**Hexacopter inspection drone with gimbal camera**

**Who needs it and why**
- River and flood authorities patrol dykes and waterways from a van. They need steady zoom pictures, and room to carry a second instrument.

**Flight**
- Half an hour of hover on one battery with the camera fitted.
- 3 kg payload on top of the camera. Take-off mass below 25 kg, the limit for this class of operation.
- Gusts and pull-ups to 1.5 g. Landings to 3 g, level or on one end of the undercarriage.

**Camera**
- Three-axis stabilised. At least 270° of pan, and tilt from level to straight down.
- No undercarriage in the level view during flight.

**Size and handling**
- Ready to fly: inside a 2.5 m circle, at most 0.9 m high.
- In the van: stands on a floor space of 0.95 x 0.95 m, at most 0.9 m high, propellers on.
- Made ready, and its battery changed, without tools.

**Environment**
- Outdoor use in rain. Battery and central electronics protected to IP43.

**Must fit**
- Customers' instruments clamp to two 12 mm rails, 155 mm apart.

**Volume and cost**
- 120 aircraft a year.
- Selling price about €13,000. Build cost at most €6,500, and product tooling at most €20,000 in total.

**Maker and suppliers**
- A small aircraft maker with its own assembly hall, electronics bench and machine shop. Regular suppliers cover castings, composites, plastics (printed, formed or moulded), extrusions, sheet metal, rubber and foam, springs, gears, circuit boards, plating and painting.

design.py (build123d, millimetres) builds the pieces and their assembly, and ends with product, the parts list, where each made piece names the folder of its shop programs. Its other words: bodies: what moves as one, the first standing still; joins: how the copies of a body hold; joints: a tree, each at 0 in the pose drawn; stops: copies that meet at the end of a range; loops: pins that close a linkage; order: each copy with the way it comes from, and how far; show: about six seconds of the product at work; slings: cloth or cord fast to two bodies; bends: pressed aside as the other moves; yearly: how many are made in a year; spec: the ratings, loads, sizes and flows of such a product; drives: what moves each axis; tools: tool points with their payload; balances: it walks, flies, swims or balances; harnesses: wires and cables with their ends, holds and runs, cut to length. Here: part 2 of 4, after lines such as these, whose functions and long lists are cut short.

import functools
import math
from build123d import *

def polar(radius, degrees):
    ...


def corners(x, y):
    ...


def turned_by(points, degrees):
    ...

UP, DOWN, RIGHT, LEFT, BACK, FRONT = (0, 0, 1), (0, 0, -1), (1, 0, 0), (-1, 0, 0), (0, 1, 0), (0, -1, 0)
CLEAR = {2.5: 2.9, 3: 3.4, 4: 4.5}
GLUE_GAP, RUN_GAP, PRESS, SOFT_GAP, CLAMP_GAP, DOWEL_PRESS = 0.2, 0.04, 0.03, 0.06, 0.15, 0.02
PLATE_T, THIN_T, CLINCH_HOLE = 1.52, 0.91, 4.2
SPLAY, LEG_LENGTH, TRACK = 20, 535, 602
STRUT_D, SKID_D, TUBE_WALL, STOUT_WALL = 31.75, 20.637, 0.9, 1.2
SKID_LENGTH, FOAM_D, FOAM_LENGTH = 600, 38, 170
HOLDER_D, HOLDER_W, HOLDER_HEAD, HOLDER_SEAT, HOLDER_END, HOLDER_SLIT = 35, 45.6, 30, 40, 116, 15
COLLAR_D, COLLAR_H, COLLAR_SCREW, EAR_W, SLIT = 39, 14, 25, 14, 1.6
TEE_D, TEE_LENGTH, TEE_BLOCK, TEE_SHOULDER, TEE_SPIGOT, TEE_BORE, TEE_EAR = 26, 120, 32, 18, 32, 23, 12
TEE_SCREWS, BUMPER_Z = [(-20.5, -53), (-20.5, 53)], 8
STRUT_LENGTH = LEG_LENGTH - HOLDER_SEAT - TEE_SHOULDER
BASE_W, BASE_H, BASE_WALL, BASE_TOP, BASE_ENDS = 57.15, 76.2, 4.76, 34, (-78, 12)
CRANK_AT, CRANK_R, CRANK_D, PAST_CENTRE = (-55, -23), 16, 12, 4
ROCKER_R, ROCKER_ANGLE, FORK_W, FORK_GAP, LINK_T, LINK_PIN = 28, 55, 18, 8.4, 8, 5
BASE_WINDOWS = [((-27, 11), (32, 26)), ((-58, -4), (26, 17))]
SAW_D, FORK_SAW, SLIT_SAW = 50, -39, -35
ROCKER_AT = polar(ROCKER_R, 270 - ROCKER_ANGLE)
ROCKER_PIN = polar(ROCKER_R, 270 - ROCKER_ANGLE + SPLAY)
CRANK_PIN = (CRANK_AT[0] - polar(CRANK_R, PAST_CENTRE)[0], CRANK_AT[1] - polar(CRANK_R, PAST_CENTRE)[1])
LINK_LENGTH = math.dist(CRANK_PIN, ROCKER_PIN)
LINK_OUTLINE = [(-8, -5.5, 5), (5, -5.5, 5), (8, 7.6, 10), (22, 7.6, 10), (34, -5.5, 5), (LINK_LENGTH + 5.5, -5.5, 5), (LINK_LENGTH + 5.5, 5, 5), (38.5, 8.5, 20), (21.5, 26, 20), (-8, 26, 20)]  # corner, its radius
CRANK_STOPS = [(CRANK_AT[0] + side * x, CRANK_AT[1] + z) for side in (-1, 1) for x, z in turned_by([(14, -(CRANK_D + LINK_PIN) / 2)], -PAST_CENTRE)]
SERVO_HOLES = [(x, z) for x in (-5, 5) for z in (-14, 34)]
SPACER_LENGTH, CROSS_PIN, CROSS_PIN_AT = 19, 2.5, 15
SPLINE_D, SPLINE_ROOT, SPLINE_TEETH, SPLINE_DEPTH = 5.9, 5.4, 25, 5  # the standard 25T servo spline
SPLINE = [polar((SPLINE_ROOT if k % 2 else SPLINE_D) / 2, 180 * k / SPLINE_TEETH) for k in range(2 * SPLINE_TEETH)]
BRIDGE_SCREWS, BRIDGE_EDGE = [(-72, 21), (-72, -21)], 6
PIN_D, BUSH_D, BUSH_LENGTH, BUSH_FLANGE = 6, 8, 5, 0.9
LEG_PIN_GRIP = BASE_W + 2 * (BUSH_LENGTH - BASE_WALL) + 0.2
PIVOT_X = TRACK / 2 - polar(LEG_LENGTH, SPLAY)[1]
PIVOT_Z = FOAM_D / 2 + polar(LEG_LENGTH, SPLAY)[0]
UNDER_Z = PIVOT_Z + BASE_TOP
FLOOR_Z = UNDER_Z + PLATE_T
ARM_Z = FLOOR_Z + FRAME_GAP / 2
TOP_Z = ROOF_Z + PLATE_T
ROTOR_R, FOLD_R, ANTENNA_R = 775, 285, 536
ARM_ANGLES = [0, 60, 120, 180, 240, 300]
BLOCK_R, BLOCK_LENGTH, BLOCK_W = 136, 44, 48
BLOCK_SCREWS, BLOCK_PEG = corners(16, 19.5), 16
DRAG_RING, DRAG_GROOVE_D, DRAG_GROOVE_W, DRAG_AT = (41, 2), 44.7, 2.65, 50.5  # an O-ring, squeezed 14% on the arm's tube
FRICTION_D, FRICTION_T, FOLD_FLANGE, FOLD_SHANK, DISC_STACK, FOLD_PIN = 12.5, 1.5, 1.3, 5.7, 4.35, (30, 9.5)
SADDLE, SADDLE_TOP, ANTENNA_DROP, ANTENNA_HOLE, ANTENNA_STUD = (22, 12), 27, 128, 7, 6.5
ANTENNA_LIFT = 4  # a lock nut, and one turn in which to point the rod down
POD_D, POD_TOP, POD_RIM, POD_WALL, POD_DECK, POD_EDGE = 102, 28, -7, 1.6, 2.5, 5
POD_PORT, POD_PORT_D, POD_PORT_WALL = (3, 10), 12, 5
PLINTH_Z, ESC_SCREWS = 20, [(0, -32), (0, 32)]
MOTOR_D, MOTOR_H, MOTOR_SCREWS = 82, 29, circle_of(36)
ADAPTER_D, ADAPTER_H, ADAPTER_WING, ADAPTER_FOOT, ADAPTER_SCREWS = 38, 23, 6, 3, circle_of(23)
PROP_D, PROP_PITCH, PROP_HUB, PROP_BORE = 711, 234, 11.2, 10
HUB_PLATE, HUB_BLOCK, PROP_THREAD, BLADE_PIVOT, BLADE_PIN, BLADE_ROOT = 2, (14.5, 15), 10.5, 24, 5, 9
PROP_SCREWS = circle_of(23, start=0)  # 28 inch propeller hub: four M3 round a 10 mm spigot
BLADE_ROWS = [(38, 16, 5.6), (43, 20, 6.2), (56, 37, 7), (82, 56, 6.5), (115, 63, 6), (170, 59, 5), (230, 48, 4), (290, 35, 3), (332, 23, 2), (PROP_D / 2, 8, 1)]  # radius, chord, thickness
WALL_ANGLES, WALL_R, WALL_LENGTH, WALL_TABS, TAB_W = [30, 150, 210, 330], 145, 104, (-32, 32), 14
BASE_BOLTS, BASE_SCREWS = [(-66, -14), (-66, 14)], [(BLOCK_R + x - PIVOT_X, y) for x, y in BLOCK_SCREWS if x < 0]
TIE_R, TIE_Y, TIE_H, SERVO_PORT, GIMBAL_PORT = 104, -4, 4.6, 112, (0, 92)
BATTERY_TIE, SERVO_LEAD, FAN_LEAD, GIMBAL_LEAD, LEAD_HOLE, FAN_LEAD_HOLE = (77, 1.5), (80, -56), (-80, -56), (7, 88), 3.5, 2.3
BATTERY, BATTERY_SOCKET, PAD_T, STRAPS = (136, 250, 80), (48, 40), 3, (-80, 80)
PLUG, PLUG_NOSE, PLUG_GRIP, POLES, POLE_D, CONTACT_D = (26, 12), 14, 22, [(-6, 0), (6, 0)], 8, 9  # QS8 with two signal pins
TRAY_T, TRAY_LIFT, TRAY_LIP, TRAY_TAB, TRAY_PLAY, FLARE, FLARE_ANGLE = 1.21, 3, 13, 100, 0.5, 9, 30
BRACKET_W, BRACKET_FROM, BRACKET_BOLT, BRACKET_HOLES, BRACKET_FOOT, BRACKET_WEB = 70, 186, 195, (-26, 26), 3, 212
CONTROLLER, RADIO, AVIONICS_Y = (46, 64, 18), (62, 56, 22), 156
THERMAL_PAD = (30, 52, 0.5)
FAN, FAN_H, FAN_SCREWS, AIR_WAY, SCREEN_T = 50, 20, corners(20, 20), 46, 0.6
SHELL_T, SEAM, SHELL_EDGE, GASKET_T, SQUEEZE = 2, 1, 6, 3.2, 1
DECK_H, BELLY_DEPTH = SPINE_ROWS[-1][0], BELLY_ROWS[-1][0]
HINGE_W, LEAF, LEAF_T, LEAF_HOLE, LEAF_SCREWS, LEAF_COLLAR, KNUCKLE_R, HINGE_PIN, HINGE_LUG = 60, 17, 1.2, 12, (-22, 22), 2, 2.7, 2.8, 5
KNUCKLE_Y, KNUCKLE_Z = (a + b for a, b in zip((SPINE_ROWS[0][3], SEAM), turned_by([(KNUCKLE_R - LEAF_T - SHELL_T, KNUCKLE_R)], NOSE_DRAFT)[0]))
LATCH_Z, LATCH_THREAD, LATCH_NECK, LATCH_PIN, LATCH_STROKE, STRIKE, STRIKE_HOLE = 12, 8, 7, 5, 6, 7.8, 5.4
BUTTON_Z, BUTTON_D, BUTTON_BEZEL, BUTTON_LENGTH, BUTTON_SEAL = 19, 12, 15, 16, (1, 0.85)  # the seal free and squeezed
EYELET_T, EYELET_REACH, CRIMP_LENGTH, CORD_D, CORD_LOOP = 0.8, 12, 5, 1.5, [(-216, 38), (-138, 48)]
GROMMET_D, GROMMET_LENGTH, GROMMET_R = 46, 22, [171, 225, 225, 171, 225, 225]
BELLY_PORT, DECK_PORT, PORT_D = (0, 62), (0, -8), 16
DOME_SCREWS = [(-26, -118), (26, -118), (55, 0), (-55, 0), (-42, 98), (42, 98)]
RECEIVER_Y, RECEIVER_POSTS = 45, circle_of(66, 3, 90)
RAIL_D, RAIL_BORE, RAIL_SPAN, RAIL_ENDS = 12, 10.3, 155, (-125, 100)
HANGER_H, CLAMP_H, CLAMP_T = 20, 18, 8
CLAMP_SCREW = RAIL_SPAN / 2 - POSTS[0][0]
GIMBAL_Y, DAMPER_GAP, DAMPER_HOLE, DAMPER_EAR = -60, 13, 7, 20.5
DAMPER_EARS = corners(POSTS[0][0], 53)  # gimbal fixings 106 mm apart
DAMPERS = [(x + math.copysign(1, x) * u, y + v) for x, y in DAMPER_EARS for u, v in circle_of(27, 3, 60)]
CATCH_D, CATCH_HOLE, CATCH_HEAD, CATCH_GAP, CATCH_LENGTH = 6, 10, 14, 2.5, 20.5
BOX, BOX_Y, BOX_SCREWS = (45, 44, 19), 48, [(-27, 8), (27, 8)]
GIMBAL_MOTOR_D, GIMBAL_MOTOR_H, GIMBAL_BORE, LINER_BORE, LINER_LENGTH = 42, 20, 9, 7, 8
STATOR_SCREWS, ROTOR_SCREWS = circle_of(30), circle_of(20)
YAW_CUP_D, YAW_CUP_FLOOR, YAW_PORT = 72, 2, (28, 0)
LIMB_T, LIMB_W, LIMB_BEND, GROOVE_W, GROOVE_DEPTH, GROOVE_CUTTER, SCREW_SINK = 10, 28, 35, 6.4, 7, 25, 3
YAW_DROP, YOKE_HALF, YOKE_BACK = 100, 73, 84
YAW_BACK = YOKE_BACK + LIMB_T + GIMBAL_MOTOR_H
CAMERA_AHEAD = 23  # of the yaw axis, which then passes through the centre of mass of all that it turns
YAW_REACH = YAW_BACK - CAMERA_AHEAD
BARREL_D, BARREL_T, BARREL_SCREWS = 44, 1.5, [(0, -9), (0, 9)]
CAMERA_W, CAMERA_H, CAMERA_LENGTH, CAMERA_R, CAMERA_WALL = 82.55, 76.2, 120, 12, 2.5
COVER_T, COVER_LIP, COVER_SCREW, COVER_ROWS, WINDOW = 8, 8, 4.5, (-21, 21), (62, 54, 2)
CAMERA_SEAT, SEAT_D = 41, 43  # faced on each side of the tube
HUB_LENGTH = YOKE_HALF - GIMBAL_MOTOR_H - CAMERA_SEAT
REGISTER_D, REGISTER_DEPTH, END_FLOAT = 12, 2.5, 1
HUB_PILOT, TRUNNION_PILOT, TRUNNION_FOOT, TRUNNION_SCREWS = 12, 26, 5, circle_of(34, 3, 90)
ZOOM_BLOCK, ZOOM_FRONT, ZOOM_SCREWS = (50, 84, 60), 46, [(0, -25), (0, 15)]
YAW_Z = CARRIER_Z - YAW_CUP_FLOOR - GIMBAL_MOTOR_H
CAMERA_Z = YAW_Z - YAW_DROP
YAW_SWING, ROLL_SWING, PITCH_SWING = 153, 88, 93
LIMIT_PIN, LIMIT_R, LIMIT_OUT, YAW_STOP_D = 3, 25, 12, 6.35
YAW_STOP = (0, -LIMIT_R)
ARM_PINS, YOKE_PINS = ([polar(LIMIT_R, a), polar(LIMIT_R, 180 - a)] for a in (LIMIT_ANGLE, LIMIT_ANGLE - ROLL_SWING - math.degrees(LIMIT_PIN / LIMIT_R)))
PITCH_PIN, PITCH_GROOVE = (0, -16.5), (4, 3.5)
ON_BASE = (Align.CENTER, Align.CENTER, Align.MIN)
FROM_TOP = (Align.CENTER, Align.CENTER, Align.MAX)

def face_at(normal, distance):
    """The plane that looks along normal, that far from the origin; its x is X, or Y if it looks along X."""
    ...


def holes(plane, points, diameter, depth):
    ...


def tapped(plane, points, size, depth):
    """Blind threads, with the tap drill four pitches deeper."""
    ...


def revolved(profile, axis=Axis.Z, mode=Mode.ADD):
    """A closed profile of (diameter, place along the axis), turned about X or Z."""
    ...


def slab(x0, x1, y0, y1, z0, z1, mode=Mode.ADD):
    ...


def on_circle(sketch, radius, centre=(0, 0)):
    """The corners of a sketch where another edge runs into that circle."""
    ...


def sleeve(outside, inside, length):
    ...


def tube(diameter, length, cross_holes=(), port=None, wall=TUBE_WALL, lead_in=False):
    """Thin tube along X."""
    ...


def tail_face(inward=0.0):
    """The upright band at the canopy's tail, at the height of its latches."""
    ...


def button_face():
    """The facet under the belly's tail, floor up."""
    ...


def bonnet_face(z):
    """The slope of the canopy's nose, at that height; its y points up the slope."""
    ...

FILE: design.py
# Retracts and legs


def make_retract_base():
    (x0, x1), bottom = BASE_ENDS, BASE_TOP - BASE_H
    side = face_at(FRONT, BASE_W / 2)
    with BuildPart() as piece:
        with BuildSketch(Plane.XZ) as cheek:
            Polygon((x0, BASE_TOP), (x0, bottom), (-34, bottom), (-25, -11), (x1, -11), (x1, BASE_TOP), align=None)
            fillet(cheek.vertices().filter_by_position(Axis.Y, -12, -10), 9)
            for centre, size in BASE_WINDOWS:
                with Locations(centre):
                    RectangleRounded(*size, 7, mode=Mode.SUBTRACT)
        extrude(amount=BASE_W / 2, both=True)
        slab(x0, x1, BASE_WALL - BASE_W / 2, BASE_W / 2 - BASE_WALL, bottom, BASE_TOP - BASE_WALL, Mode.SUBTRACT)
        with BuildSketch(Plane.XY.offset(BASE_TOP)):
            with Locations((-30, 0)):
                RectangleRounded(52, 34, 7)
        extrude(amount=-BASE_WALL, mode=Mode.SUBTRACT)
        holes(side, [(0, 0), CRANK_AT], BUSH_D, BASE_W)
        holes(side, CRANK_STOPS, LINK_PIN - DOWEL_PRESS, BASE_W)
        holes(side, [(CRANK_AT[0] + x, CRANK_AT[1] + z) for x, z in SERVO_HOLES], 3, BASE_WALL)
        holes(side, BRIDGE_SCREWS, 4, BASE_W)
        holes(face_at(UP, BASE_TOP), BASE_BOLTS, 3, BASE_WALL)
        holes(face_at(UP, BASE_TOP), BASE_SCREWS, CLEAR[3], BASE_WALL)
    return piece.part


def make_bridge_plate():
    """Two of them join the retracts into one beam, which keeps the legs' moment out of the thin lower plate."""
    x, z = PIVOT_X + BRIDGE_SCREWS[0][0], BRIDGE_SCREWS[0][1]
    with BuildPart() as piece:
        with BuildSketch():
            RectangleRounded(2 * (x + BRIDGE_EDGE), 2 * (z + BRIDGE_EDGE), BRIDGE_EDGE)
            Circle(10, mode=Mode.SUBTRACT)
            with Locations(*corners(x, z)):
                Circle(4.3 / 2, mode=Mode.SUBTRACT)
        extrude(amount=PLATE_T)
    return piece.part


def make_crank():
    with BuildPart() as piece:
        with BuildSketch():
            SlotCenterPoint((CRANK_R / 2, 0), (CRANK_R, 0), CRANK_D)
        extrude(amount=FORK_W / 2, both=True)
        Cylinder(CRANK_D / 2, HOLDER_W)
        with BuildSketch():  # the fork's gap follows the hub, round which the link's arch passes
            Circle(2 * CRANK_R)
            Circle(CRANK_D / 2 + 0.2, mode=Mode.SUBTRACT)
        extrude(amount=FORK_GAP / 2, both=True, mode=Mode.SUBTRACT)
        holes(face_at(UP, HOLDER_W / 2), [(0, 0)], PIN_D, HOLDER_W)
        holes(face_at(UP, FORK_W / 2), [(CRANK_R, 0)], LINK_PIN - DOWEL_PRESS, FORK_W)
        holes(face_at(FRONT, CRANK_D / 2), [(0, CROSS_PIN_AT)], CROSS_PIN, CRANK_D)
    return piece.part


def make_crank_shaft():
    """Hardened and ground; its head is broached for the servo's spline."""
    d, half = PIN_D - RUN_GAP, LEG_PIN_GRIP / 2
    with BuildPart() as piece:
        revolved([(0, -half), (d - 1, -half), (d, 0.5 - half), (d, half), (11, half), (11, half + 7.5), (10, half + 8), (0, half + 8)])
        holes(face_at(UP, half + 8), [(0, 0)], SPLINE_ROOT - 0.1, SPLINE_DEPTH + 1)
        with BuildSketch(Plane.XY.offset(half + 8)):
            Polygon(*SPLINE, align=None)
        extrude(amount=-SPLINE_DEPTH, mode=Mode.SUBTRACT)
        holes(face_at(FRONT, PIN_D), [(0, CROSS_PIN_AT)], CROSS_PIN, 2 * PIN_D)
    return piece.part


def make_link():
    """Arched, to clear the crank's hub past dead centre. A landing at 3 g pulls it with 2.98 kN; it yields at 6.3 kN."""
    with BuildPart() as piece:
        with BuildSketch() as outline:
            Polygon(*[(x, y) for x, y, _ in LINK_OUTLINE], align=None)
            for x, y, radius in LINK_OUTLINE:
                fillet(outline.vertices().sort_by_distance((x, y))[0], radius)
        extrude(amount=LINK_T)
        holes(face_at(UP, LINK_T), [(0, 0), (LINK_LENGTH, 0)], LINK_PIN + 0.03, LINK_T)
    return piece.part


def make_leg_holder():
    (x, z), bore = ROCKER_AT, STRUT_D + CLAMP_GAP
    with BuildPart() as piece:
        revolved([(0, -HOLDER_HEAD), (HOLDER_D, -HOLDER_HEAD), (HOLDER_D, -HOLDER_END), (bore + 1, -HOLDER_END), (bore, 0.5 - HOLDER_END), (bore, -HOLDER_SEAT),
                  (25, -HOLDER_SEAT), (25, -HOLDER_HEAD - 2), (0, -HOLDER_HEAD - 2)])
        with BuildSketch(Plane.XZ) as head:
            Circle(8)
            Polygon((8, 0), (-8, 0), (-8, -24), (-18, -24), (-18, -HOLDER_HEAD), (18, -HOLDER_HEAD), (18, -24), (8, -24), align=None)
            fillet([v for v in head.vertices() if abs(abs(v.X) - 8) < 0.01 and v.Y < -20], 5)
        extrude(amount=HOLDER_W / 2, both=True)
        with BuildSketch(Plane.XZ) as lug:  # fork for the link
            Polygon((0, 0), (-8, 0), (-8, z + 6.5), (x - 6.5, z + 6.5), (x - 6.5, z - 3), (-18, -25), (-18, -HOLDER_HEAD), (0, -HOLDER_HEAD), align=None)
            fillet(lug.vertices().filter_by_position(Axis.Y, -26, z + 7), 5)
        extrude(amount=FORK_W / 2, both=True)
        holes(face_at(FRONT, FORK_GAP / 2), [(FORK_SAW, z)], SAW_D, FORK_GAP)
        holes(face_at(FRONT, HOLDER_W / 2), [(0, 0)], PIN_D, HOLDER_W)
        holes(face_at(FRONT, FORK_W / 2), [ROCKER_AT], LINK_PIN - DOWEL_PRESS, FORK_W)
        with BuildSketch(Plane.XZ):  # sawn slit under the collar
            SlotCenterPoint((SLIT_SAW, -HOLDER_END), (SLIT_SAW, HOLDER_SLIT - HOLDER_END), SAW_D)
        extrude(amount=SLIT / 2, both=True, mode=Mode.SUBTRACT)
    return piece.part


def make_leg_collar():
    with BuildPart() as piece:
        with BuildSketch() as ring:
            Circle(COLLAR_D / 2)
            RectangleRounded(COLLAR_SCREW + 5, EAR_W, 2, align=(Align.MAX, Align.CENTER))
            fillet(on_circle(ring, COLLAR_D / 2), 3.3)
            Circle((HOLDER_D + 0.05) / 2, mode=Mode.SUBTRACT)
            Rectangle(COLLAR_D, SLIT, align=(Align.MAX, Align.CENTER), mode=Mode.SUBTRACT)
        extrude(amount=COLLAR_H / 2, both=True)
        holes(face_at(FRONT, EAR_W / 2), [(-COLLAR_SCREW, 0)], 4, EAR_W)
        holes(face_at(FRONT, EAR_W / 2), [(-COLLAR_SCREW, 0)], CLEAR[4], EAR_W / 2)
    return piece.part


def make_leg_pin():
    """Hardened and ground, with a groove for a DIN 6799 clip."""
    d, grip = PIN_D - RUN_GAP, LEG_PIN_GRIP
    with BuildPart() as piece:
        revolved([(0, 1.5), (8.4, 1.5), (9, 1.2), (9, 0), (d, 0), (d, -grip), (5, -grip), (5, -grip - 0.8), (d, -grip - 0.8), (d, -grip - 2), (d - 1, -grip - 2.5), (0, -grip - 2.5)])
    return piece.part


def make_strut():
    return tube(STRUT_D, STRUT_LENGTH, [TEE_SPIGOT / 2])


def make_tee():
    spigot, top, half = STRUT_D - 2 * TUBE_WALL - GLUE_GAP, TEE_SHOULDER + TEE_SPIGOT, TEE_BLOCK / 2
    with BuildPart() as piece:
        with BuildSketch(Plane.XZ) as barrel:
            Circle(TEE_D / 2)
            RectangleRounded(25, TEE_EAR, 1.5, align=(Align.MAX, Align.CENTER))
            fillet(on_circle(barrel, TEE_D / 2), 6.5)
        extrude(amount=TEE_LENGTH / 2, both=True)
        with BuildSketch(Plane.XZ):  # the block runs out into the barrel, so that only foam meets the ground
            Polygon(polar(TEE_D / 2, 210), polar(TEE_D / 2, 330), (half, 2), (half, TEE_SHOULDER), (-half, TEE_SHOULDER), (-half, 2), align=None)
        extrude(amount=half, both=True)
        with BuildSketch():  # leaves a pinch lug at each end
            with Locations((-half, 0)):
                RectangleRounded(30, TEE_LENGTH - 2 * EAR_W, 5, align=(Align.MAX, Align.CENTER))
        extrude(amount=TEE_D, both=True, mode=Mode.SUBTRACT)
        revolved([(0, TEE_SHOULDER), (spigot, TEE_SHOULDER), (spigot, top - 0.5), (spigot - 1, top), (0, top)])
        holes(face_at(UP, top), [(0, 0)], TEE_BORE, TEE_SPIGOT + 4)
        holes(face_at(FRONT, TEE_LENGTH / 2), [(0, 0)], SKID_D + 0.03, TEE_LENGTH)
        slab(-30, 0, -TEE_LENGTH, TEE_LENGTH, -SLIT / 2, SLIT / 2, Mode.SUBTRACT)
        holes(face_at(UP, TEE_EAR / 2), TEE_SCREWS, 3, TEE_EAR)
        holes(face_at(UP, TEE_EAR / 2), TEE_SCREWS, CLEAR[3], TEE_EAR / 2)
        holes(face_at(FRONT, STRUT_D), [(0, TEE_SHOULDER + TEE_SPIGOT / 2)], 3, 2 * STRUT_D)
    return piece.part


def make_skid():
    return tube(SKID_D, SKID_LENGTH, wall=STOUT_WALL)


def make_skid_sleeve():
    return sleeve(FOAM_D, SKID_D + SOFT_GAP, FOAM_LENGTH)


def make_skid_plug():
    shank = SKID_D - 2 * STOUT_WALL - GLUE_GAP
    with BuildPart() as piece:
        revolved([(0, -12), (shank - 1.6, -12), (shank, -10.5), (shank, 0), (TEE_D, 0), (TEE_D, 7), (0, 7)])
        fillet(piece.edges().sort_by(Axis.Z)[-1], 6)
    return piece.part


# Payload rails and gimbal


def make_rail():
    return tube(RAIL_D, RAIL_ENDS[1] - RAIL_ENDS[0], wall=(RAIL_D - RAIL_BORE) / 2)


def rail_block(height, top_hole):
    with BuildPart() as piece:
        with BuildSketch(Plane.XZ):
            with Locations((-3, 0)):
                RectangleRounded(24, height, 1.5)
            Circle((RAIL_D + 0.03) / 2, mode=Mode.SUBTRACT)
            Rectangle(20, SLIT, align=(Align.MAX, Align.CENTER), mode=Mode.SUBTRACT)
        extrude(amount=CLAMP_T / 2, both=True)
        holes(face_at(UP, height / 2), [(-CLAMP_SCREW, 0)], top_hole, height / 2)
        holes(face_at(DOWN, height / 2), [(-CLAMP_SCREW, 0)], CLEAR[3], height / 2)
    return piece.part


def make_rail_hanger():
    return rail_block(HANGER_H, CLEAR[3])


def make_rail_clamp():
    return rail_block(CLAMP_H, 3)


def make_mount_plate():
    ear_x, ear_y = DAMPER_EARS[0]
    with BuildPart() as piece:
        with BuildSketch():
            RectangleRounded(2 * ear_x - 22, 2 * ear_y + 20, 8)
            with Locations((0, 30)):
                RectangleRounded(72, 2 * ear_y + 40, 12, mode=Mode.SUBTRACT)
            with Locations(*DAMPER_EARS):
                Circle(DAMPER_EAR)
                Circle(CLEAR[3] / 2, mode=Mode.SUBTRACT)
            with Locations(*DAMPERS):
                Circle(DAMPER_HOLE / 2, mode=Mode.SUBTRACT)
        extrude(amount=PLATE_T)
    return piece.part


def make_carrier_plate():
    with BuildPart() as piece:
        with BuildSketch():
            Circle(YAW_CUP_D / 2 + 2)
            for ear in DAMPER_EARS[:2]:
                SlotCenterPoint((0, 0), ear, 26)
            with Locations((0, BOX_Y - 4)):
                RectangleRounded(110, BOX[1] + 8, 4)
            with Locations(*DAMPER_EARS):
                Circle(DAMPER_EAR)
                Circle(CATCH_HOLE / 2, mode=Mode.SUBTRACT)
            with Locations(*DAMPERS):
                Circle(DAMPER_HOLE / 2, mode=Mode.SUBTRACT)
            with Locations(*STATOR_SCREWS, *[(x, BOX_Y + y) for x, y in BOX_SCREWS]):
                Circle(CLEAR[2.5] / 2, mode=Mode.SUBTRACT)
            with Locations(YAW_STOP):
                Circle(CLEAR[3] / 2, mode=Mode.SUBTRACT)
            with Locations(YAW_PORT):
                Circle(5, mode=Mode.SUBTRACT)
            Circle(GIMBAL_BORE / 2 + 0.05, mode=Mode.SUBTRACT)
        extrude(amount=PLATE_T)
    return piece.part


def make_safety_post():
    """It passes the carrier plate freely; its head limits the dampers' stretch, and catches the gimbal if they tear."""
    head = DAMPER_GAP + PLATE_T + CATCH_GAP
    with BuildPart() as piece:
        revolved([(CLEAR[3], 0), (CATCH_D, 0), (CATCH_D, head), (CATCH_HEAD, head), (CATCH_HEAD, CATCH_LENGTH), (CLEAR[3], CATCH_LENGTH)])
    return piece.part


def make_yaw_housing():
    depth = YAW_CUP_FLOOR + GIMBAL_MOTOR_H - 1
    with BuildPart() as piece:
        revolved([(10, 0), (YAW_CUP_D, 0), (YAW_CUP_D, 6 - depth), (YAW_CUP_D - 2, -depth), (YAW_CUP_D - 4.4, -depth), (YAW_CUP_D - 4.4, -YAW_CUP_FLOOR), (10, -YAW_CUP_FLOOR)])
        holes(face_at(UP, 0), STATOR_SCREWS, CLEAR[2.5], YAW_CUP_FLOOR)
        holes(face_at(UP, 0), [YAW_PORT], 9, YAW_CUP_FLOOR)
        holes(face_at(UP, 0), [YAW_STOP], CLEAR[3], YAW_CUP_FLOOR)
    return piece.part


def make_yaw_stop():
    with BuildPart() as piece:
        Cylinder(YAW_STOP_D / 2, LIMIT_OUT, align=FROM_TOP)
        tapped(face_at(UP, 0), [(0, 0)], 3, 6)
    return piece.part


def bent_strip(plane, points, inward, width, ends=Kind.INTERSECTION):
    """A strip along a path with rounded corners, which lies that far inward of a limb's inner face."""
    with BuildSketch(plane, mode=Mode.PRIVATE) as strip:
        with BuildLine():
            FilletPolyline(*points, radius=LIMB_BEND - inward)
        trace(line_width=width)
        if ends == Kind.ARC:
            with Locations(points[0], points[-1]):
                Circle(width / 2)
    return strip.sketch


def yaw_arm_path(inward, past=0.0):
    return [(-past, -LIMB_T - inward), (YAW_REACH - inward, -LIMB_T - inward), (YAW_REACH - inward, -YAW_DROP - past)]


def yoke_path(inward, past=0.0):
    x, y = YOKE_HALF - inward, YOKE_BACK - inward
    return [(-x, -past), (-x, y), (x, y), (x, -past)]


def sunk_holes(plane, points):
    holes(plane, points, CLEAR[2.5], LIMB_T)
    holes(plane, points, 5, SCREW_SINK)


def make_yaw_arm():
    cutter = GROOVE_CUTTER / 2 - GROOVE_DEPTH
    back = Plane((0, YAW_REACH + LIMB_T, -YAW_DROP), x_dir=UP, z_dir=BACK)
    with BuildPart() as piece:
        extrude(bent_strip(Plane.YZ, yaw_arm_path(-LIMB_T / 2, LIMB_W / 2), -LIMB_T / 2, LIMB_T), LIMB_W / 2, both=True)
        extrude(bent_strip(Plane.YZ, yaw_arm_path(cutter), cutter, GROOVE_CUTTER, Kind.ARC), GROOVE_W / 2, both=True, mode=Mode.SUBTRACT)  # cable way
        holes(face_at(UP, 0), [(0, 0)], GIMBAL_BORE, LIMB_T)
        holes(face_at(UP, 0), ROTOR_SCREWS, CLEAR[2.5], LIMB_T)
        holes(face_at(UP, 0), ARM_PINS, LIMIT_PIN - DOWEL_PRESS, LIMB_T)
        holes(back, [(z, x) for x, z in ARM_PINS], LIMIT_PIN - DOWEL_PRESS, LIMB_T)
        sunk_holes(back, STATOR_SCREWS)
        holes(back, BARREL_SCREWS, 2.5, LIMB_T)
    return piece.part


def make_yoke():
    cutter = GROOVE_CUTTER / 2 - GROOVE_DEPTH
    with BuildPart() as piece:
        extrude(bent_strip(Plane.XY, yoke_path(-LIMB_T / 2, LIMB_W / 2), -LIMB_T / 2, LIMB_T), LIMB_W / 2, both=True)
        extrude(bent_strip(Plane.XY, yoke_path(cutter), cutter, GROOVE_CUTTER, Kind.ARC), GROOVE_W / 2, both=True, mode=Mode.SUBTRACT)  # cable way
        holes(face_at(FRONT, -YOKE_BACK), [(0, 0)], GIMBAL_BORE, LIMB_T)
        holes(face_at(FRONT, -YOKE_BACK), ROTOR_SCREWS, CLEAR[2.5], LIMB_T)
        holes(face_at(FRONT, -YOKE_BACK), YOKE_PINS, LIMIT_PIN - DOWEL_PRESS, LIMB_T)
        for way in (LEFT, RIGHT):
            sunk_holes(face_at(way, YOKE_HALF + LIMB_T), STATOR_SCREWS)
            holes(face_at(way, YOKE_HALF + LIMB_T), BARREL_SCREWS, 2.5, LIMB_T)
            holes(face_at(way, YOKE_HALF + LIMB_T), [(0, 0)], REGISTER_D, LIMB_T)
    return piece.part


def make_pilot_bush():
    """One in each cheek of the yoke brings the pitch motor and the bearing housing into line; the notch lets the wires in"""
    d, length = REGISTER_D - RUN_GAP, LIMB_T + REGISTER_DEPTH
    with BuildPart() as piece:
        revolved([(GIMBAL_BORE, 0), (d, 0), (d, length - 0.5), (d - 1, length), (GIMBAL_BORE, length)])
        slab(0, REGISTER_D, -GROOVE_W / 2, GROOVE_W / 2, LIMB_T - GROOVE_DEPTH, length, Mode.SUBTRACT)
    return piece.part


def make_cable_bush():
    """Keeps the twisting wires off the carrier plate, and off the edge where they turn from a motor's shaft into a limb's groove"""
    return sleeve(GIMBAL_BORE - 0.1, LINER_BORE, LINER_LENGTH)


def make_barrel_cap():
    skirt = 0.3 - LIMB_T
    with BuildPart() as piece:
        revolved([(0, 0), (BARREL_D - 3, 0), (BARREL_D - 3, skirt), (BARREL_D, skirt), (BARREL_D, BARREL_T - 0.8), (BARREL_D - 1.6, BARREL_T), (0, BARREL_T)])
        slab(0, BARREL_D, -LIMB_W / 2 - 0.3, LIMB_W / 2 + 0.3, skirt, 0, Mode.SUBTRACT)
        holes(face_at(UP, BARREL_T), BARREL_SCREWS, CLEAR[2.5], BARREL_T)
    return piece.part


def make_pitch_hub():
    """One pilot fits the camera's housing, the other the motor's hollow shaft."""
    pilot, spigot = HUB_PILOT - RUN_GAP, GIMBAL_BORE - RUN_GAP
    with BuildPart() as piece:
        revolved([(6, -2), (pilot - 0.8, -2), (pilot, -1.6), (pilot, 0), (GIMBAL_MOTOR_D, 0), (GIMBAL_MOTOR_D, HUB_LENGTH - 0.5), (GIMBAL_MOTOR_D - 1, HUB_LENGTH),
                  (spigot, HUB_LENGTH), (spigot, HUB_LENGTH + 2.6), (spigot - 0.8, HUB_LENGTH + 3), (6, HUB_LENGTH + 3)])
        holes(face_at(UP, HUB_LENGTH), ROTOR_SCREWS, CLEAR[2.5], HUB_LENGTH)
    return piece.part


def make_trunnion():
    """Hollow journal for a 6901 bearing."""
    pilot, flange = TRUNNION_PILOT - RUN_GAP, HUB_LENGTH - END_FLOAT
    with BuildPart() as piece:
        revolved([(20, -2), (pilot - 0.8, -2), (pilot, -1.6), (pilot, 0), (GIMBAL_MOTOR_D, 0), (GIMBAL_MOTOR_D, flange), (15, flange), (15, HUB_LENGTH), (12.01, HUB_LENGTH),
                  (12.01, HUB_LENGTH + 6), (11, HUB_LENGTH + 6.5), (8, HUB_LENGTH + 6.5), (8, 7), (20, 7)])
        holes(face_at(UP, flange), TRUNNION_SCREWS, CLEAR[2.5], flange)
        holes(face_at(UP, flange), TRUNNION_SCREWS, 5, flange - TRUNNION_FOOT)
        holes(face_at(UP, flange), [PITCH_PIN], LIMIT_PIN - DOWEL_PRESS, flange)
    return piece.part


def make_bearing_housing():
    """The outer ring slides in its seat: the pitch motor alone places the camera along the axis."""
    top, radius, (width, depth) = GIMBAL_MOTOR_H, -PITCH_PIN[1], PITCH_GROOVE
    half, seat = PITCH_SWING - math.degrees((width - LIMIT_PIN) / 2 / radius), top - 6.5 - END_FLOAT
    with BuildPart() as piece:
        revolved([(REGISTER_D, 0), (GIMBAL_MOTOR_D, 0), (GIMBAL_MOTOR_D, top - 0.5), (GIMBAL_MOTOR_D - 1, top), (24.8, top), (24.02, top - 0.4), (24.02, seat), (21, seat),
                  (21, REGISTER_DEPTH), (REGISTER_D, REGISTER_DEPTH)])
        with BuildSketch(Plane.XY.offset(top)):  # its ends stop the trunnion's pin
            SlotArc(Edge.make_circle(radius, start_angle=90 - half, end_angle=90 + half), width)
        extrude(amount=-depth, mode=Mode.SUBTRACT)
        tapped(face_at(DOWN, 0), STATOR_SCREWS, 2.5, 6)
    return piece.part


def camera_sketch(plane, inset=0.0):
    with BuildSketch(plane, mode=Mode.PRIVATE) as section:
        RectangleRounded(CAMERA_W - 2 * inset, CAMERA_H - 2 * inset, max(CAMERA_R - inset, 7))
    return section.sketch


def make_camera_housing():
    with BuildPart() as piece:
        extrude(camera_sketch(Plane.XZ), CAMERA_LENGTH / 2, both=True)
        extrude(camera_sketch(Plane.XZ, CAMERA_WALL), CAMERA_LENGTH / 2, both=True, mode=Mode.SUBTRACT)
        right, left = face_at(RIGHT, CAMERA_W / 2), face_at(LEFT, CAMERA_W / 2)
        for side in (right, left):
            holes(side, [(0, 0)], SEAT_D, CAMERA_W / 2 - CAMERA_SEAT)
        holes(right, [(0, 0)], HUB_PILOT, CAMERA_WALL)
        holes(right, ROTOR_SCREWS, CLEAR[2.5], CAMERA_WALL)
        holes(left, [(0, 0)], TRUNNION_PILOT, CAMERA_WALL)
        holes(left, TRUNNION_SCREWS, 2.5, CAMERA_WALL)
        holes(right, [(end * (CAMERA_LENGTH / 2 - COVER_SCREW), z) for end in (-1, 1) for z in COVER_ROWS], CLEAR[2.5], CAMERA_W)
        holes(face_at(UP, 0), ZOOM_SCREWS, CLEAR[2.5], CAMERA_H)
    return piece.part


def camera_cover(window):
    with BuildPart() as piece:
        extrude(camera_sketch(Plane.XY), COVER_T)
        fillet(piece.edges().group_by(Axis.Z)[-1], 4)
        extrude(camera_sketch(Plane.XY, CAMERA_WALL + 0.15), -COVER_LIP)
        extrude(camera_sketch(Plane.XY.offset(-COVER_LIP), CAMERA_WALL + 4), COVER_LIP + COVER_T - (4 if window else 2), mode=Mode.SUBTRACT)
        holes(face_at(RIGHT, CAMERA_W / 2), [(y, -COVER_SCREW) for y in COVER_ROWS], 2.5, CAMERA_W)
        if window:
            with BuildSketch(Plane.XY.offset(COVER_T)):
                RectangleRounded(WINDOW[0] + 1, WINDOW[1] + 1, 10.5)
            extrude(amount=-WINDOW[2] - 0.5, mode=Mode.SUBTRACT)
            holes(face_at(UP, COVER_T), [(0, 0)], 46, COVER_T)
    return piece.part


def make_camera_bezel():
    return camera_cover(window=True)


def make_camera_back():
    return camera_cover(window=False)


# Bought units


def make_motor_base():
    with BuildPart() as piece:
        revolved([(20, 0), (70, 0), (74, 3), (74, 4), (44, 4), (44, 8), (28, 8), (28, 12), (50, 12), (50, 16), (28, 16), (28, 20), (24, 20), (24, 14), (21, 14), (21, 9), (24, 9), (24, 3), (20, 3)])
        holes(face_at(DOWN, 0), MOTOR_SCREWS, 4, 8)
    return piece.part


def make_motor_stator():
    with BuildPart() as piece:
        revolved([(50, 9), (55, 9), (55, 21), (50, 21)])
        with Locations((0, 0, 15)):
            with PolarLocations(31, 36):  # wound teeth
                Box(8, 4.2, 17)
            with PolarLocations(35.7, 36):
                Box(1.6, 5.2, 12)
    return piece.part


def make_motor_bearing():
    return sleeve(24, 12.05, 6)


def make_motor_bell():
    with BuildPart() as piece:
        revolved([(0, 1.5), (15, 1.5), (15, 2.9), (12, 2.9), (12, 20.1), (15, 20.1), (15, 21.5), (32, 21.5), (36, 26.5), (72, 25.5), (78.4, 23), (78.4, 5), (MOTOR_D, 5), (MOTOR_D, 25),
                  (76, 28), (36, MOTOR_H), (14.96, MOTOR_H), (14.96, MOTOR_H + 2), (0, MOTOR_H + 2)])
        with Locations((0, 0, 15)), PolarLocations(38.3, 42):  # magnets
            Box(2.2, 4.4, 13)
        with BuildSketch(Plane.XY.offset(24)) as windows:
            with PolarLocations(0, 10):
                Polygon((20, -3.5), (35, -8), (35, 8), (20, 3.5), align=None)
            fillet(windows.vertices(), 2)
        extrude(amount=6, mode=Mode.SUBTRACT)
        holes(face_at(UP, MOTOR_H), ADAPTER_SCREWS, 3, 5.5)
    return piece.part


def blade(hand):
    """A twisted blade about its pivot; hand 1 turns anticlockwise seen from above. Folded square, its neck meets the hub's block."""
    sections, neck = [], BLADE_PIVOT - HUB_BLOCK[0]
    for radius, chord, thick in BLADE_ROWS:
        pitch = math.degrees(math.atan2(PROP_PITCH, 2 * math.pi * radius)) * min((radius - BLADE_ROWS[0][0]) / 60, 1)
        foil = [(-0.55, 0), (-0.2, 0.42), (0.15, 0.6), (0.38, 0.36), (0.45, 0), (0.38, -0.28), (0.15, -0.4), (-0.2, -0.25), (-0.55, -0.08)]
        points = [Vector(radius - BLADE_PIVOT, hand * y, z) for y, z in turned_by([(u * chord, v * thick) for u, v in foil], pitch)]
        sections.append(Wire([Edge.make_spline(points, parameters=[0, 2, 4, 5.5, 6.3, 7.1, 8.6, 10.6, 12.6]), Edge.make_line(points[-1], points[0])]))
    with BuildPart() as piece:
        with BuildSketch():
            Circle(BLADE_ROOT)
            Polygon((0, -BLADE_ROOT), (HUB_BLOCK[1], -neck), (HUB_BLOCK[1], neck), (0, BLADE_ROOT), align=None)
            Circle((BLADE_PIN + RUN_GAP) / 2, mode=Mode.SUBTRACT)
        extrude(amount=PROP_HUB / 2 - HUB_PLATE, both=True)
        add(Solid.make_loft(sections))
    return piece.part


def make_propeller_ccw():
    return blade(1)


def make_propeller_cw():
    return blade(-1)


@functools.cache
def make_propeller_hub():
    """The folding propeller's two plates and their block, with the pivot bolts that pinch the blades, and a round cap."""
    (x, y), end, pivots = HUB_BLOCK, BLADE_PIVOT + BLADE_ROOT, [(-BLADE_PIVOT, 0), (BLADE_PIVOT, 0)]
    with BuildPart() as piece:
        with BuildSketch() as plan:
            Polygon((-end, -8), (-x, -y), (x, -y), (end, -8), (end, 8), (x, y), (-x, y), (-end, 8), align=None)
            fillet([v for v in plan.vertices() if abs(v.X) > BLADE_PIVOT], BLADE_ROOT)
        extrude(amount=PROP_HUB)
        for x0, x1 in ((x, end), (-end, -x)):
            slab(x0, x1, -y, y, HUB_PLATE, PROP_HUB - HUB_PLATE, Mode.SUBTRACT)
        with Locations(Pos(0, 0, PROP_HUB)), Locations(*pivots):
            Cylinder(BLADE_PIN / 2, PROP_HUB, align=FROM_TOP)
            Cylinder(4.2, 2, align=ON_BASE)
        revolved([(0, PROP_HUB), (16, PROP_HUB), (16, PROP_HUB + 2.5), (13, PROP_HUB + 4), (0, PROP_HUB + 4)])
        holes(face_at(DOWN, 0), [(0, 0)], PROP_BORE, 6)
        holes(face_at(UP, PROP_HUB), PROP_SCREWS, 3.2, PROP_HUB)
    return piece.part


def case(width, length, height, radius=3):
    with BuildSketch(mode=Mode.PRIVATE) as plan:
        RectangleRounded(width, length, radius)
    extrude(plan.sketch, height)


def make_speed_controller():
    with BuildPart() as piece:
        case(32, 55, 13)
        with BuildSketch():
            SlotOverall(73, 10, rotation=90)
        extrude(amount=2.5)
        slab(-17, 17, -27.5, 27.5, 0, 0.4, Mode.SUBTRACT)  # squeezes the thermal pad by a fifth
        holes(face_at(UP, 2.5), ESC_SCREWS, CLEAR[3], 2.5)
    return piece.part


def make_thermal_pad():
    with BuildPart() as piece:
        case(*THERMAL_PAD)
    return piece.part


def plug_sketch(plane, grow=0.0):
    """Two bevelled corners key it."""
    with BuildSketch(plane, mode=Mode.PRIVATE) as section:
        Rectangle(PLUG[0] + grow, PLUG[1] + grow)
        chamfer(section.vertices().group_by(Axis.X)[0], 3.5)
    return section.sketch


def make_battery():
    with BuildPart() as piece:
        case(*BATTERY, 10)
        fillet(piece.edges().group_by(Axis.Z)[-1], 5)
        socket = Plane((BATTERY[0] / 2, *BATTERY_SOCKET), x_dir=BACK, z_dir=RIGHT)
        extrude(plug_sketch(socket), -PLUG_NOSE, mode=Mode.SUBTRACT)
        with Locations(socket.offset(-PLUG_NOSE)), Locations(*POLES):  # set back, so that the key enters first
            Cylinder(POLE_D / 2, PLUG_NOSE - 4, align=ON_BASE)
        with BuildSketch(face_at(RIGHT, BATTERY[0] / 2), Plane((-BATTERY[0] / 2, 0, 0), x_dir=FRONT, z_dir=LEFT)):  # grips
            with Locations((0, BATTERY[2] - 19)):
                SlotOverall(80, 18)
        extrude(amount=-8, mode=Mode.SUBTRACT)
    return piece.part


def make_battery_plug():
    with BuildPart() as piece:
        extrude(plug_sketch(Plane.XY, PRESS), 0.5 - PLUG_NOSE)
        extrude(plug_sketch(Plane.XY, 4), PLUG_GRIP)
        holes(face_at(UP, PLUG_GRIP), POLES, CONTACT_D, PLUG_GRIP + PLUG_NOSE)
    return piece.part


def make_plug_contact():
    return sleeve(CONTACT_D, POLE_D, PLUG_GRIP + PLUG_NOSE - 2)

def make_power_button():
    with BuildPart() as piece:
        revolved([(0, -BUTTON_LENGTH), (10, -BUTTON_LENGTH), (10, -10), (BUTTON_D, -10), (BUTTON_D, 0), (BUTTON_BEZEL, 0), (BUTTON_BEZEL, 0.8), (13, 1.5), (9, 1.5), (9, 1), (0, 1)])
    return piece.part


def make_fan():
    with BuildPart() as piece:
        case(FAN, FAN, FAN_H)
        holes(face_at(UP, FAN_H), [(0, 0)], AIR_WAY + 1, FAN_H)
        holes(face_at(UP, FAN_H), FAN_SCREWS, CLEAR[3], FAN_H)
        Cylinder(12, FAN_H - 2, align=ON_BASE)
        with PolarLocations(18, 4, 45):  # struts
            Box(14, 2, 2, align=ON_BASE)
        with Locations((0, 0, FAN_H / 2)), PolarLocations(16, 5):  # blades
            Box(12, 15, 0.8, rotation=(50, 0, 0))
    return piece.part


@functools.cache
def make_screen():
    with BuildPart() as piece:
        with BuildSketch() as slots:
            with GridLocations(1.5, AIR_WAY / 2, 29, 2):
                Rectangle(0.9, AIR_WAY / 2 - 1)
            Circle(AIR_WAY / 2, mode=Mode.INTERSECT)
        case(FAN, FAN, SCREEN_T, 5)
        extrude(slots.sketch, SCREEN_T, mode=Mode.SUBTRACT)
        holes(face_at(UP, SCREEN_T), FAN_SCREWS, CLEAR[3], SCREEN_T)
    return piece.part


def hinge_leaf(knuckles):
    """A leaf that runs along Y from the pin on X, with two tapped collars."""
    screws = [(x, LEAF_HOLE) for x in LEAF_SCREWS]
    slab(-HINGE_W / 2, HINGE_W / 2, KNUCKLE_R + 0.5, LEAF, KNUCKLE_R - LEAF_T, KNUCKLE_R)
    with GridLocations(2 * HINGE_W / 5, 0, knuckles, 1):
        Cylinder(KNUCKLE_R, HINGE_W / 5 - 0.2, rotation=(0, 90, 0))
        slab(0.1 - HINGE_W / 10, HINGE_W / 10 - 0.1, 0, LEAF, KNUCKLE_R - LEAF_T, KNUCKLE_R)
    with Locations(*[(x, y, KNUCKLE_R) for x, y in screws]):
        Cylinder(3, LEAF_COLLAR, align=ON_BASE)
    holes(face_at(UP, KNUCKLE_R + LEAF_COLLAR), screws, 3, LEAF_T + LEAF_COLLAR)


def make_fixed_leaf():
    with BuildPart() as piece:
        hinge_leaf(3)
        Cylinder(HINGE_PIN / 2, HINGE_W - 1, rotation=(0, 90, 0))
        with GridLocations(2 * HINGE_W / 5, 0, 3, 1):  # lugs that stop the other leaf
            slab(-5, 5, -HINGE_LUG, 0, 0, KNUCKLE_R - LEAF_T)
    return piece.part


def make_moving_leaf():
    with BuildPart() as piece:
        hinge_leaf(2)
        holes(face_at(RIGHT, HINGE_W / 2), [(0, 0)], HINGE_PIN + 0.1, HINGE_W)
    return piece.part


def make_latch_body():
    with BuildPart() as piece:
        bore, top = LATCH_PIN + 0.06, LATCH_STROKE + 3
        revolved([(bore, -LATCH_NECK), (LATCH_THREAD, -LATCH_NECK), (LATCH_THREAD, 0), (14, 0), (14, top + 2), (bore, top + 2), (bore, top), (8.2, top), (8.2, 1), (bore, 1)])
    return piece.part


def make_latch_plunger():
    with BuildPart() as piece:
        tip, knob = -LATCH_NECK - LATCH_STROKE, LATCH_STROKE + 5.2
        revolved([(0, tip), (LATCH_PIN - 2, tip), (LATCH_PIN, tip + 1.5), (LATCH_PIN, 1), (8, 1), (8, 3), (LATCH_PIN, 3), (LATCH_PIN, knob), (14, knob), (20, knob + 4), (20, knob + 7), (17, knob + 8.5), (0, knob + 8.5)])
    return piece.part


def make_lanyard_eyelet():
    with BuildPart() as piece:
        Cylinder(4, EYELET_T, align=ON_BASE)
        slab(0, EYELET_REACH, -1.6, 1.6, 0, EYELET_T)
        slab(EYELET_REACH - CRIMP_LENGTH, EYELET_REACH, -1.6, 1.6, 0, 2 * CORD_D)
        holes(face_at(UP, EYELET_T), [(0, 0)], 3.2, EYELET_T)
        holes(face_at(RIGHT, EYELET_REACH), [(0, CORD_D)], CORD_D, CRIMP_LENGTH)
    return piece.part


def make_lanyard():
    """Open, the canopy leans past its centre of mass. This cord, 181 mm long, is then taut and keeps the wind's load off the hinge"""
    low, high = ((place * Pos(EYELET_REACH - CRIMP_LENGTH, 0, CORD_D)).position - SHELL.position for place in EYELETS)
    with BuildPart() as piece:
        with BuildLine(Plane.YZ) as way:
            FilletPolyline((low.Y, low.Z), (CORD_LOOP[0][0], low.Z), *CORD_LOOP, (CORD_LOOP[1][0], high.Z), (high.Y, high.Z), radius=5)
        with BuildSketch(Plane(way.line @ 0, z_dir=way.line % 0)):
            Circle(CORD_D / 2)
        sweep()
    return piece.part


def make_battery_strap():
    height = TRAY_T + PAD_T + BATTERY[2]
    with BuildPart() as piece:
        with BuildSketch(Plane.XZ):
            with Locations((0, height / 2)):
                RectangleRounded(BATTERY[0] + 2.4, height + 2.4, 3.2)
                RectangleRounded(BATTERY[0], height, 2, mode=Mode.SUBTRACT)
        extrude(amount=10, both=True)
        slab(-BATTERY[0] / 2 - 5, -BATTERY[0] / 2 - 1, -12, 12, 28, 52)  # buckle
    return piece.part


def make_flight_controller():
    with BuildPart() as piece:
        case(*CONTROLLER)
        chamfer(piece.edges().group_by(Axis.Z)[-1], 1)
        slab(-16, 16, -6, 26, CONTROLLER[2], CONTROLLER[2] + 10)  # damped inertial units
    return piece.part


def make_radio():
    with BuildPart() as piece:
        case(*RADIO)
        with Locations((0, 0, RADIO[2])), GridLocations(6, 0, 9, 1):  # cooling fins
            Box(1.5, RADIO[1] - 8, 5, align=ON_BASE)
    return piece.part


def make_satellite_receiver():
    with BuildPart() as piece:
        Cylinder(27, 16, align=ON_BASE)
        fillet(piece.edges().sort_by(Axis.Z)[-1], 5)
    return piece.part


def make_video_antenna():
    length = ANTENNA_DROP - SADDLE_TOP
    with BuildPart() as piece:
        revolved([(0, -ANTENNA_STUD), (6, -ANTENNA_STUD), (6, 0), (11, 0), (11, 14), (9, 18), (7, length - 2), (4, length), (0, length)])
    return piece.part


def make_control_antenna():
    """On an elbow behind the arm, where the raised leg passes it"""
    stud = ANTENNA_STUD + ANTENNA_LIFT
    with BuildPart() as piece:
        revolved([(0, -stud), (6, -stud), (6, 0), (10, 0), (10, 6), (0, 6)])
        with BuildSketch(Plane.XY.offset(7)):
            Polygon((-7, 0), (ANTENNA_DROP, 0), (ANTENNA_DROP, 2), (ANTENNA_DROP - 2, 3.5), (44, 4.5), (40, 5.5), (-7, 5.5), align=None)
        revolve(axis=Axis((0, 0, 7), RIGHT))
    return piece.part


def make_servo_case():
    """Standard servo, 40 x 20 with holes 48 x 10; the ears bear on z = 0 and the output points down."""
    with BuildPart() as piece:
        slab(-10, 10, -10, 30, -10, 28)
        fillet(piece.edges().filter_by(Axis.Z), 2)
        slab(-9, 9, -17.5, 37.5, 0, 2.5)
        holes(face_at(UP, 2.5), SERVO_HOLES, CLEAR[3], 2.5)
        holes(face_at(DOWN, 10), [(0, 0)], 6.1, 8)
    return piece.part


def make_servo_output():
    with BuildPart() as piece:
        revolved([(0, -2.1), (6, -2.1), (6, -10.3), (0, -10.3)])
        with BuildSketch(Plane.XY.offset(-10.3)):
            Polygon(*[(x * (1 - RUN_GAP / SPLINE_D), y * (1 - RUN_GAP / SPLINE_D)) for x, y in SPLINE], align=None)
        extrude(amount=-SPLINE_DEPTH)
    return piece.part


def make_gimbal_stator():
    with BuildPart() as piece:
        revolved([(REGISTER_D, 0), (GIMBAL_MOTOR_D, 0), (GIMBAL_MOTOR_D, 7.5), (35, 7.5), (35, 17), (26, 17), (26, 12), (12.1, 12), (12.1, REGISTER_DEPTH), (REGISTER_D, REGISTER_DEPTH)])
        holes(face_at(DOWN, 0), STATOR_SCREWS, 2.5, 6.5)
    return piece.part


def make_gimbal_rotor():
    top = GIMBAL_MOTOR_H
    with BuildPart() as piece:
        revolved([(GIMBAL_BORE, 3.2), (12, 3.2), (12, 12.5), (25, 12.5), (25, 17.5), (35.6, 17.5), (35.6, 8), (GIMBAL_MOTOR_D, 8), (GIMBAL_MOTOR_D, top - 0.5), (GIMBAL_MOTOR_D - 1, top), (GIMBAL_BORE, top)])
        holes(face_at(UP, top), ROTOR_SCREWS, 2.5, 7)
    return piece.part


def make_interface_box():
    with BuildPart() as piece:
        case(*BOX)
        with BuildSketch():
            with Locations((0, BOX_SCREWS[0][1])):
                SlotOverall(62, 10)
        extrude(amount=5)
        holes(face_at(UP, 5), BOX_SCREWS, 2.5, 5)
        slab(BOX[0] / 2 - 3, BOX[0] / 2, -16, -4, 12, 13.5, Mode.SUBTRACT)  # card slot
    return piece.part


def make_zoom_block():
    w, l, h = ZOOM_BLOCK
    with BuildPart() as piece:
        slab(-w / 2, w / 2, -ZOOM_FRONT, l - ZOOM_FRONT, -h / 2, h / 2)
        slab(-15, 15, -35, 25, CAMERA_WALL - CAMERA_H / 2, -h / 2)
        with Locations(face_at(FRONT, ZOOM_FRONT)):
            Cylinder(22, 17, align=ON_BASE)
        holes(face_at(FRONT, 63), [(0, 0)], 36, 2)
        holes(face_at(DOWN, CAMERA_H / 2 - CAMERA_WALL), [(x, -y) for x, y in ZOOM_SCREWS], 2.5, 5.5)
    return piece.part


def make_camera_window():
    with BuildPart() as piece:
        case(*WINDOW, 10)
    return piece.part


def make_damper():
    low, high = -PLATE_T, DAMPER_GAP + PLATE_T
    with BuildPart() as piece:
        with BuildSketch(Plane.XZ):
            with BuildLine():
                neck = DAMPER_HOLE / 2
                Polyline((4.5, 0), (neck, 0), (neck, low), (4.5, low), (4, low - 1.5), (2, low - 1.5), (2, high + 1.5), (4, high + 1.5), (4.5, high), (neck, high), (neck, DAMPER_GAP), (4.5, DAMPER_GAP))
                ThreePointArc((4.5, DAMPER_GAP), (7.5, DAMPER_GAP / 2), (4.5, 0))
            make_face()
        revolve(axis=Axis.Z)
    return piece.part


def grommet(bore, hole=PORT_D, wall=SHELL_T):
    with BuildPart() as piece:
        revolved([(bore, -1.5), (hole + 2, -1.5), (hole + 2, 0), (hole, 0), (hole, wall), (hole + 2, wall), (hole + 2, wall + 1.5), (bore, wall + 1.5)])
    return piece.part


def make_pod_grommet():
    return grommet(7.5, POD_PORT_D, POD_PORT_WALL)


def make_belly_grommet():
    return grommet(12)


def make_deck_grommet():
    return grommet(3)


def make_rail_plug():
    """Its ribs are drawn as the tube has bent them"""
    bore = RAIL_BORE + PRESS
    with BuildPart() as piece:
        revolved([(0, -9), (bore - 2, -9), *[p for z in (-7, -4.5, -2) for p in ((bore, z - 0.5), (bore, z), (bore - 2, z))], (bore - 2, 0), (RAIL_D, 0), (RAIL_D, 1.5), (RAIL_D - 3, 3), (0, 3)])
    return piece.part


def make_tie_mount():
    with BuildPart() as piece:
        case(12.5, 12.5, 1.2, 1.5)
        slab(-4, 4, -2.5, 2.5, 0, TIE_H)
        slab(-2, 2, -2.5, 2.5, 1.2, TIE_H - 1.2, Mode.SUBTRACT)
    return piece.part


# Standard parts


def hex_socket(top, across, depth):
    with BuildSketch(Plane.XY.offset(top), mode=Mode.PRIVATE) as key:
        RegularPolygon(across / 2, 6, major_radius=False)
    extrude(key.sketch, -depth, mode=Mode.SUBTRACT)


@functools.cache
def cap_screw(d, length):
    head, key = {2.5: (4.5, 2), 3: (5.5, 2.5), 4: (7, 3)}[d]
    with BuildPart() as piece:
        revolved([(0, -length), (d, -length), (d, 0), (head, 0), (head, d), (0, d)])
        hex_socket(d, key, 0.55 * d)
    return piece.part


@functools.cache
def button_screw(d, length):
    head, high, key = {2.5: (4.7, 1.4, 1.5), 3: (5.7, 1.65, 2)}[d]
    with BuildPart() as piece:
        revolved([(0, -length), (d, -length), (d, 0), (head, 0), (0.92 * head, 0.4 * high), (0.45 * head, high), (0, high)])
        hex_socket(high, key, 0.6 * high)
    return piece.part


def make_tapping_screw():
    with BuildPart() as piece:
        revolved([(0, -9.5), (0.6, -9.5), (2.9, -7.2), (2.9, 0), (5.5, 0), (5.5, 1.4), (3.6, 2.4), (0, 2.4)])
        with Locations((0, 0, 2.4)), PolarLocations(0, 2, angular_range=180):
            Box(3, 0.7, 1.3, align=FROM_TOP, mode=Mode.SUBTRACT)
    return piece.part


@functools.cache
def nut(d, across, high, collar=0.0):
    """A hexagon nut; collar: its height over a nylon insert."""
    with BuildPart() as piece:
        with BuildSketch():
            RegularPolygon(across / 2, 6, major_radius=False)
        extrude(amount=high)
        if collar:
            Cylinder(across / 2 - 0.25, collar, align=ON_BASE)
        holes(face_at(DOWN, 0), [(0, 0)], d, high + collar)
    return piece.part


def make_lock_nut():
    return nut(3, 5.5, 2.4, 4)


def make_fold_pin():
    (shoulder, thread), d = FOLD_PIN, PIN_D - RUN_GAP
    with BuildPart() as piece:
        revolved([(0, -shoulder - thread), (5, -shoulder - thread), (5, -shoulder), (d, -shoulder), (d, 0), (10, 0), (10, 4.5), (0, 4.5)])
        hex_socket(4.5, 3, 2.4)
    return piece.part


def make_disc_springs():
    """Two nests of three, rim to rim, as the nut has pressed them."""
    with BuildPart() as piece:
        revolved([(6.2, 0), (7.4, 0), (12.5, 0.1), (12.5, DISC_STACK / 2), (11.5, DISC_STACK / 2), (6.2, 2.1)])
        mirror(about=Plane.XY.offset(DISC_STACK / 2))
    return piece.part


def make_drag_ring():
    with BuildPart() as piece:
        Torus(sum(DRAG_RING) / 2, DRAG_RING[1] / 2)
    return piece.part


def make_bumper():
    with BuildPart() as piece:
        revolved([(0, -3), (8.4, -3), (10, 0), (0, 0)])
    return piece.part


def make_clinch_nut():
    with BuildPart() as piece:
        revolved([(3, -0.9), (4.2, -0.9), (4.2, 0), (6.3, 0), (6.3, 1.5), (3, 1.5)])
    return piece.part


def dowel(d, length):
    with BuildPart() as piece:
        Cylinder(d / 2, length, align=ON_BASE)
        chamfer(piece.edges().filter_by(GeomType.CIRCLE), d / 10)
    return piece.part


def make_spring_pin():
    with BuildPart() as piece:
        add(sleeve(CROSS_PIN + PRESS, CROSS_PIN - 1, CRANK_D))
        slab(-0.1, 0.1, 0, CROSS_PIN, 0, CRANK_D, Mode.SUBTRACT)
    return piece.part


@functools.cache
def make_e_clip():
    with BuildPart() as piece:
        with BuildSketch():
            Circle(5.5)
            Circle(2.5, mode=Mode.SUBTRACT)
            Polygon((0, -2.05), (6, -2.2), (6, 2.2), (0, 2.05), align=None, mode=Mode.SUBTRACT)
        extrude(amount=0.7)
    return piece.part


# Where the copies go


def at(x, y, z, way=UP, along=None):
    """A place whose Z looks that way."""
    return Plane((x, y, z), x_dir=along or (BACK if way[0] else RIGHT), z_dir=way).location


def each(points, z, way=UP):
    return [at(x, y, z, way) for x, y in points]


def within(outer, inner):
    return [a * b for a in outer for b in inner]


def both_sides(x, half, z=0):
    return [at(x, -half, z, FRONT), at(x, half, z, BACK)]


ARMS = [Pos(0, 0, ARM_Z) * Rot(0, 0, a) for a in ARM_ANGLES]
SIDE_ARMS, REAR_ARMS, FRONT_ARMS = (0, 3), (1, 2), (4, 5)
BLOCKS, FOLDS, PODS = (within(ARMS, [Pos(r, 0)]) for r in (BLOCK_R, FOLD_R, ROTOR_R))
MOTORS = within(PODS, [Pos(0, 0, POD_TOP)])
ADAPTERS = within(MOTORS, [Pos(0, 0, MOTOR_H)])
PROPS = within(ADAPTERS, [Pos(0, 0, ADAPTER_H)])
BLADES = [within([prop], [Rot(0, 0, a) * Pos(BLADE_PIVOT, 0, PROP_HUB / 2) for a in (0, 180)]) for prop in PROPS]
LAMP_Z = PLINTH_Z - 2.5 - SPACER_LENGTH
ANTENNA_WAYS = [BACK, DOWN, DOWN, FRONT]
SADDLES = [arm * at(ANTENNA_R, 0, 0, way) for arm, way in zip(ARMS, ANTENNA_WAYS)]
BASE_HOLES = corners(BLOCK_R - BLOCK_SCREWS[0][0], BLOCK_SCREWS[0][1])
ENDS = [Rot(0, 0, 0), Rot(0, 0, 180)]
RETRACTS = within(ENDS, [Pos(PIVOT_X, 0, PIVOT_Z)])
CRANKS = within(RETRACTS, [at(CRANK_AT[0], 0, CRANK_AT[1], FRONT) * Rot(0, 0, 180 + PAST_CENTRE)])
SERVOS = within(RETRACTS, [at(CRANK_AT[0], -BASE_W / 2 - SPACER_LENGTH, CRANK_AT[1], FRONT)])
LINK_PLACE = at(CRANK_PIN[0], LINK_T / 2, CRANK_PIN[1], FRONT, (ROCKER_PIN[0] - CRANK_PIN[0], 0, ROCKER_PIN[1] - CRANK_PIN[1]))
LEGS = within(RETRACTS, [Rot(0, -SPLAY, 0)])
COLLARS = within(LEGS, [Pos(0, 0, COLLAR_H / 2 - HOLDER_END)])
TEES = within(LEGS, [Pos(0, 0, -LEG_LENGTH)])
SHELL = Pos(0, 0, ARM_Z)
GROMMETS = [arm * at(r - GROMMET_LENGTH / 2, 0, 0, RIGHT) for arm, r in zip(ARMS, GROMMET_R)]
LEAD_TIE = Rot(0, 0, WALL_ANGLES[0]) * Pos(*BATTERY_TIE, FLOOR_Z)
HINGE_TIES = [SHELL * bonnet_face(42).location * at(50, 0, -SHELL_T, DOWN, LEFT), at(-5, -196, TOP_Z, UP, BACK)]
BRACKETS = within([SHELL], ENDS)
KNUCKLE = SHELL * Pos(0, -KNUCKLE_Y, KNUCKLE_Z)
LATCHES = [SHELL * tail_face().location * Pos(x, 0) for x in BRACKET_HOLES]
BELLY = SHELL * Rot(0, 180, 0)
BUTTON = BELLY * button_face().location
DECK_Z = ARM_Z + DECK_H
MAST = [(x, RECEIVER_Y + y) for x, y in RECEIVER_POSTS]
STACK = Pos(0, RECEIVER_Y, DECK_Z)
EYELETS = [at(BRACKET_HOLES[0], -BRACKET_BOLT, TOP_Z, UP, FRONT), at(*DOME_SCREWS[0], DECK_Z - SHELL_T, DOWN, FRONT)]
SCREEN_Z = UNDER_Z - FAN_H - SCREEN_T
TRAY_Z = TOP_Z + TRAY_LIFT
BATTERY_Z = TRAY_Z + TRAY_T + PAD_T
SOCKET = Pos(0, 0, BATTERY_Z) * at(BATTERY[0] / 2, *BATTERY_SOCKET, RIGHT)
GIMBAL = Pos(0, GIMBAL_Y)
CAMERA = Pos(0, GIMBAL_Y - CAMERA_AHEAD, CAMERA_Z)
YAW_MOTOR = at(0, GIMBAL_Y, YAW_Z + GIMBAL_MOTOR_H, DOWN)
ROLL_MOTOR, PITCH_MOTOR, IDLER = within([CAMERA], [at(0, YAW_BACK, 0, FRONT, UP), at(YOKE_HALF, 0, 0, LEFT), at(-YOKE_HALF, 0, 0, RIGHT)])
GIMBAL_MOTORS = [YAW_MOTOR, ROLL_MOTOR, PITCH_MOTOR]
BARRELS = within([ROLL_MOTOR, PITCH_MOTOR, IDLER], [at(0, 0, -LIMB_T, DOWN)])
HUB, TRUNNION = within([CAMERA], [at(CAMERA_SEAT, 0, 0, RIGHT), at(-CAMERA_SEAT, 0, 0, LEFT)])
ROLL_PINS = within([CAMERA], [at(x, YAW_BACK + LIMB_T, z, FRONT) for x, z in ARM_PINS] + [at(x, YOKE_BACK, z, BACK) for x, z in YOKE_PINS])
BEZEL, CAMERA_BACK = within([CAMERA], both_sides(0, CAMERA_LENGTH / 2))
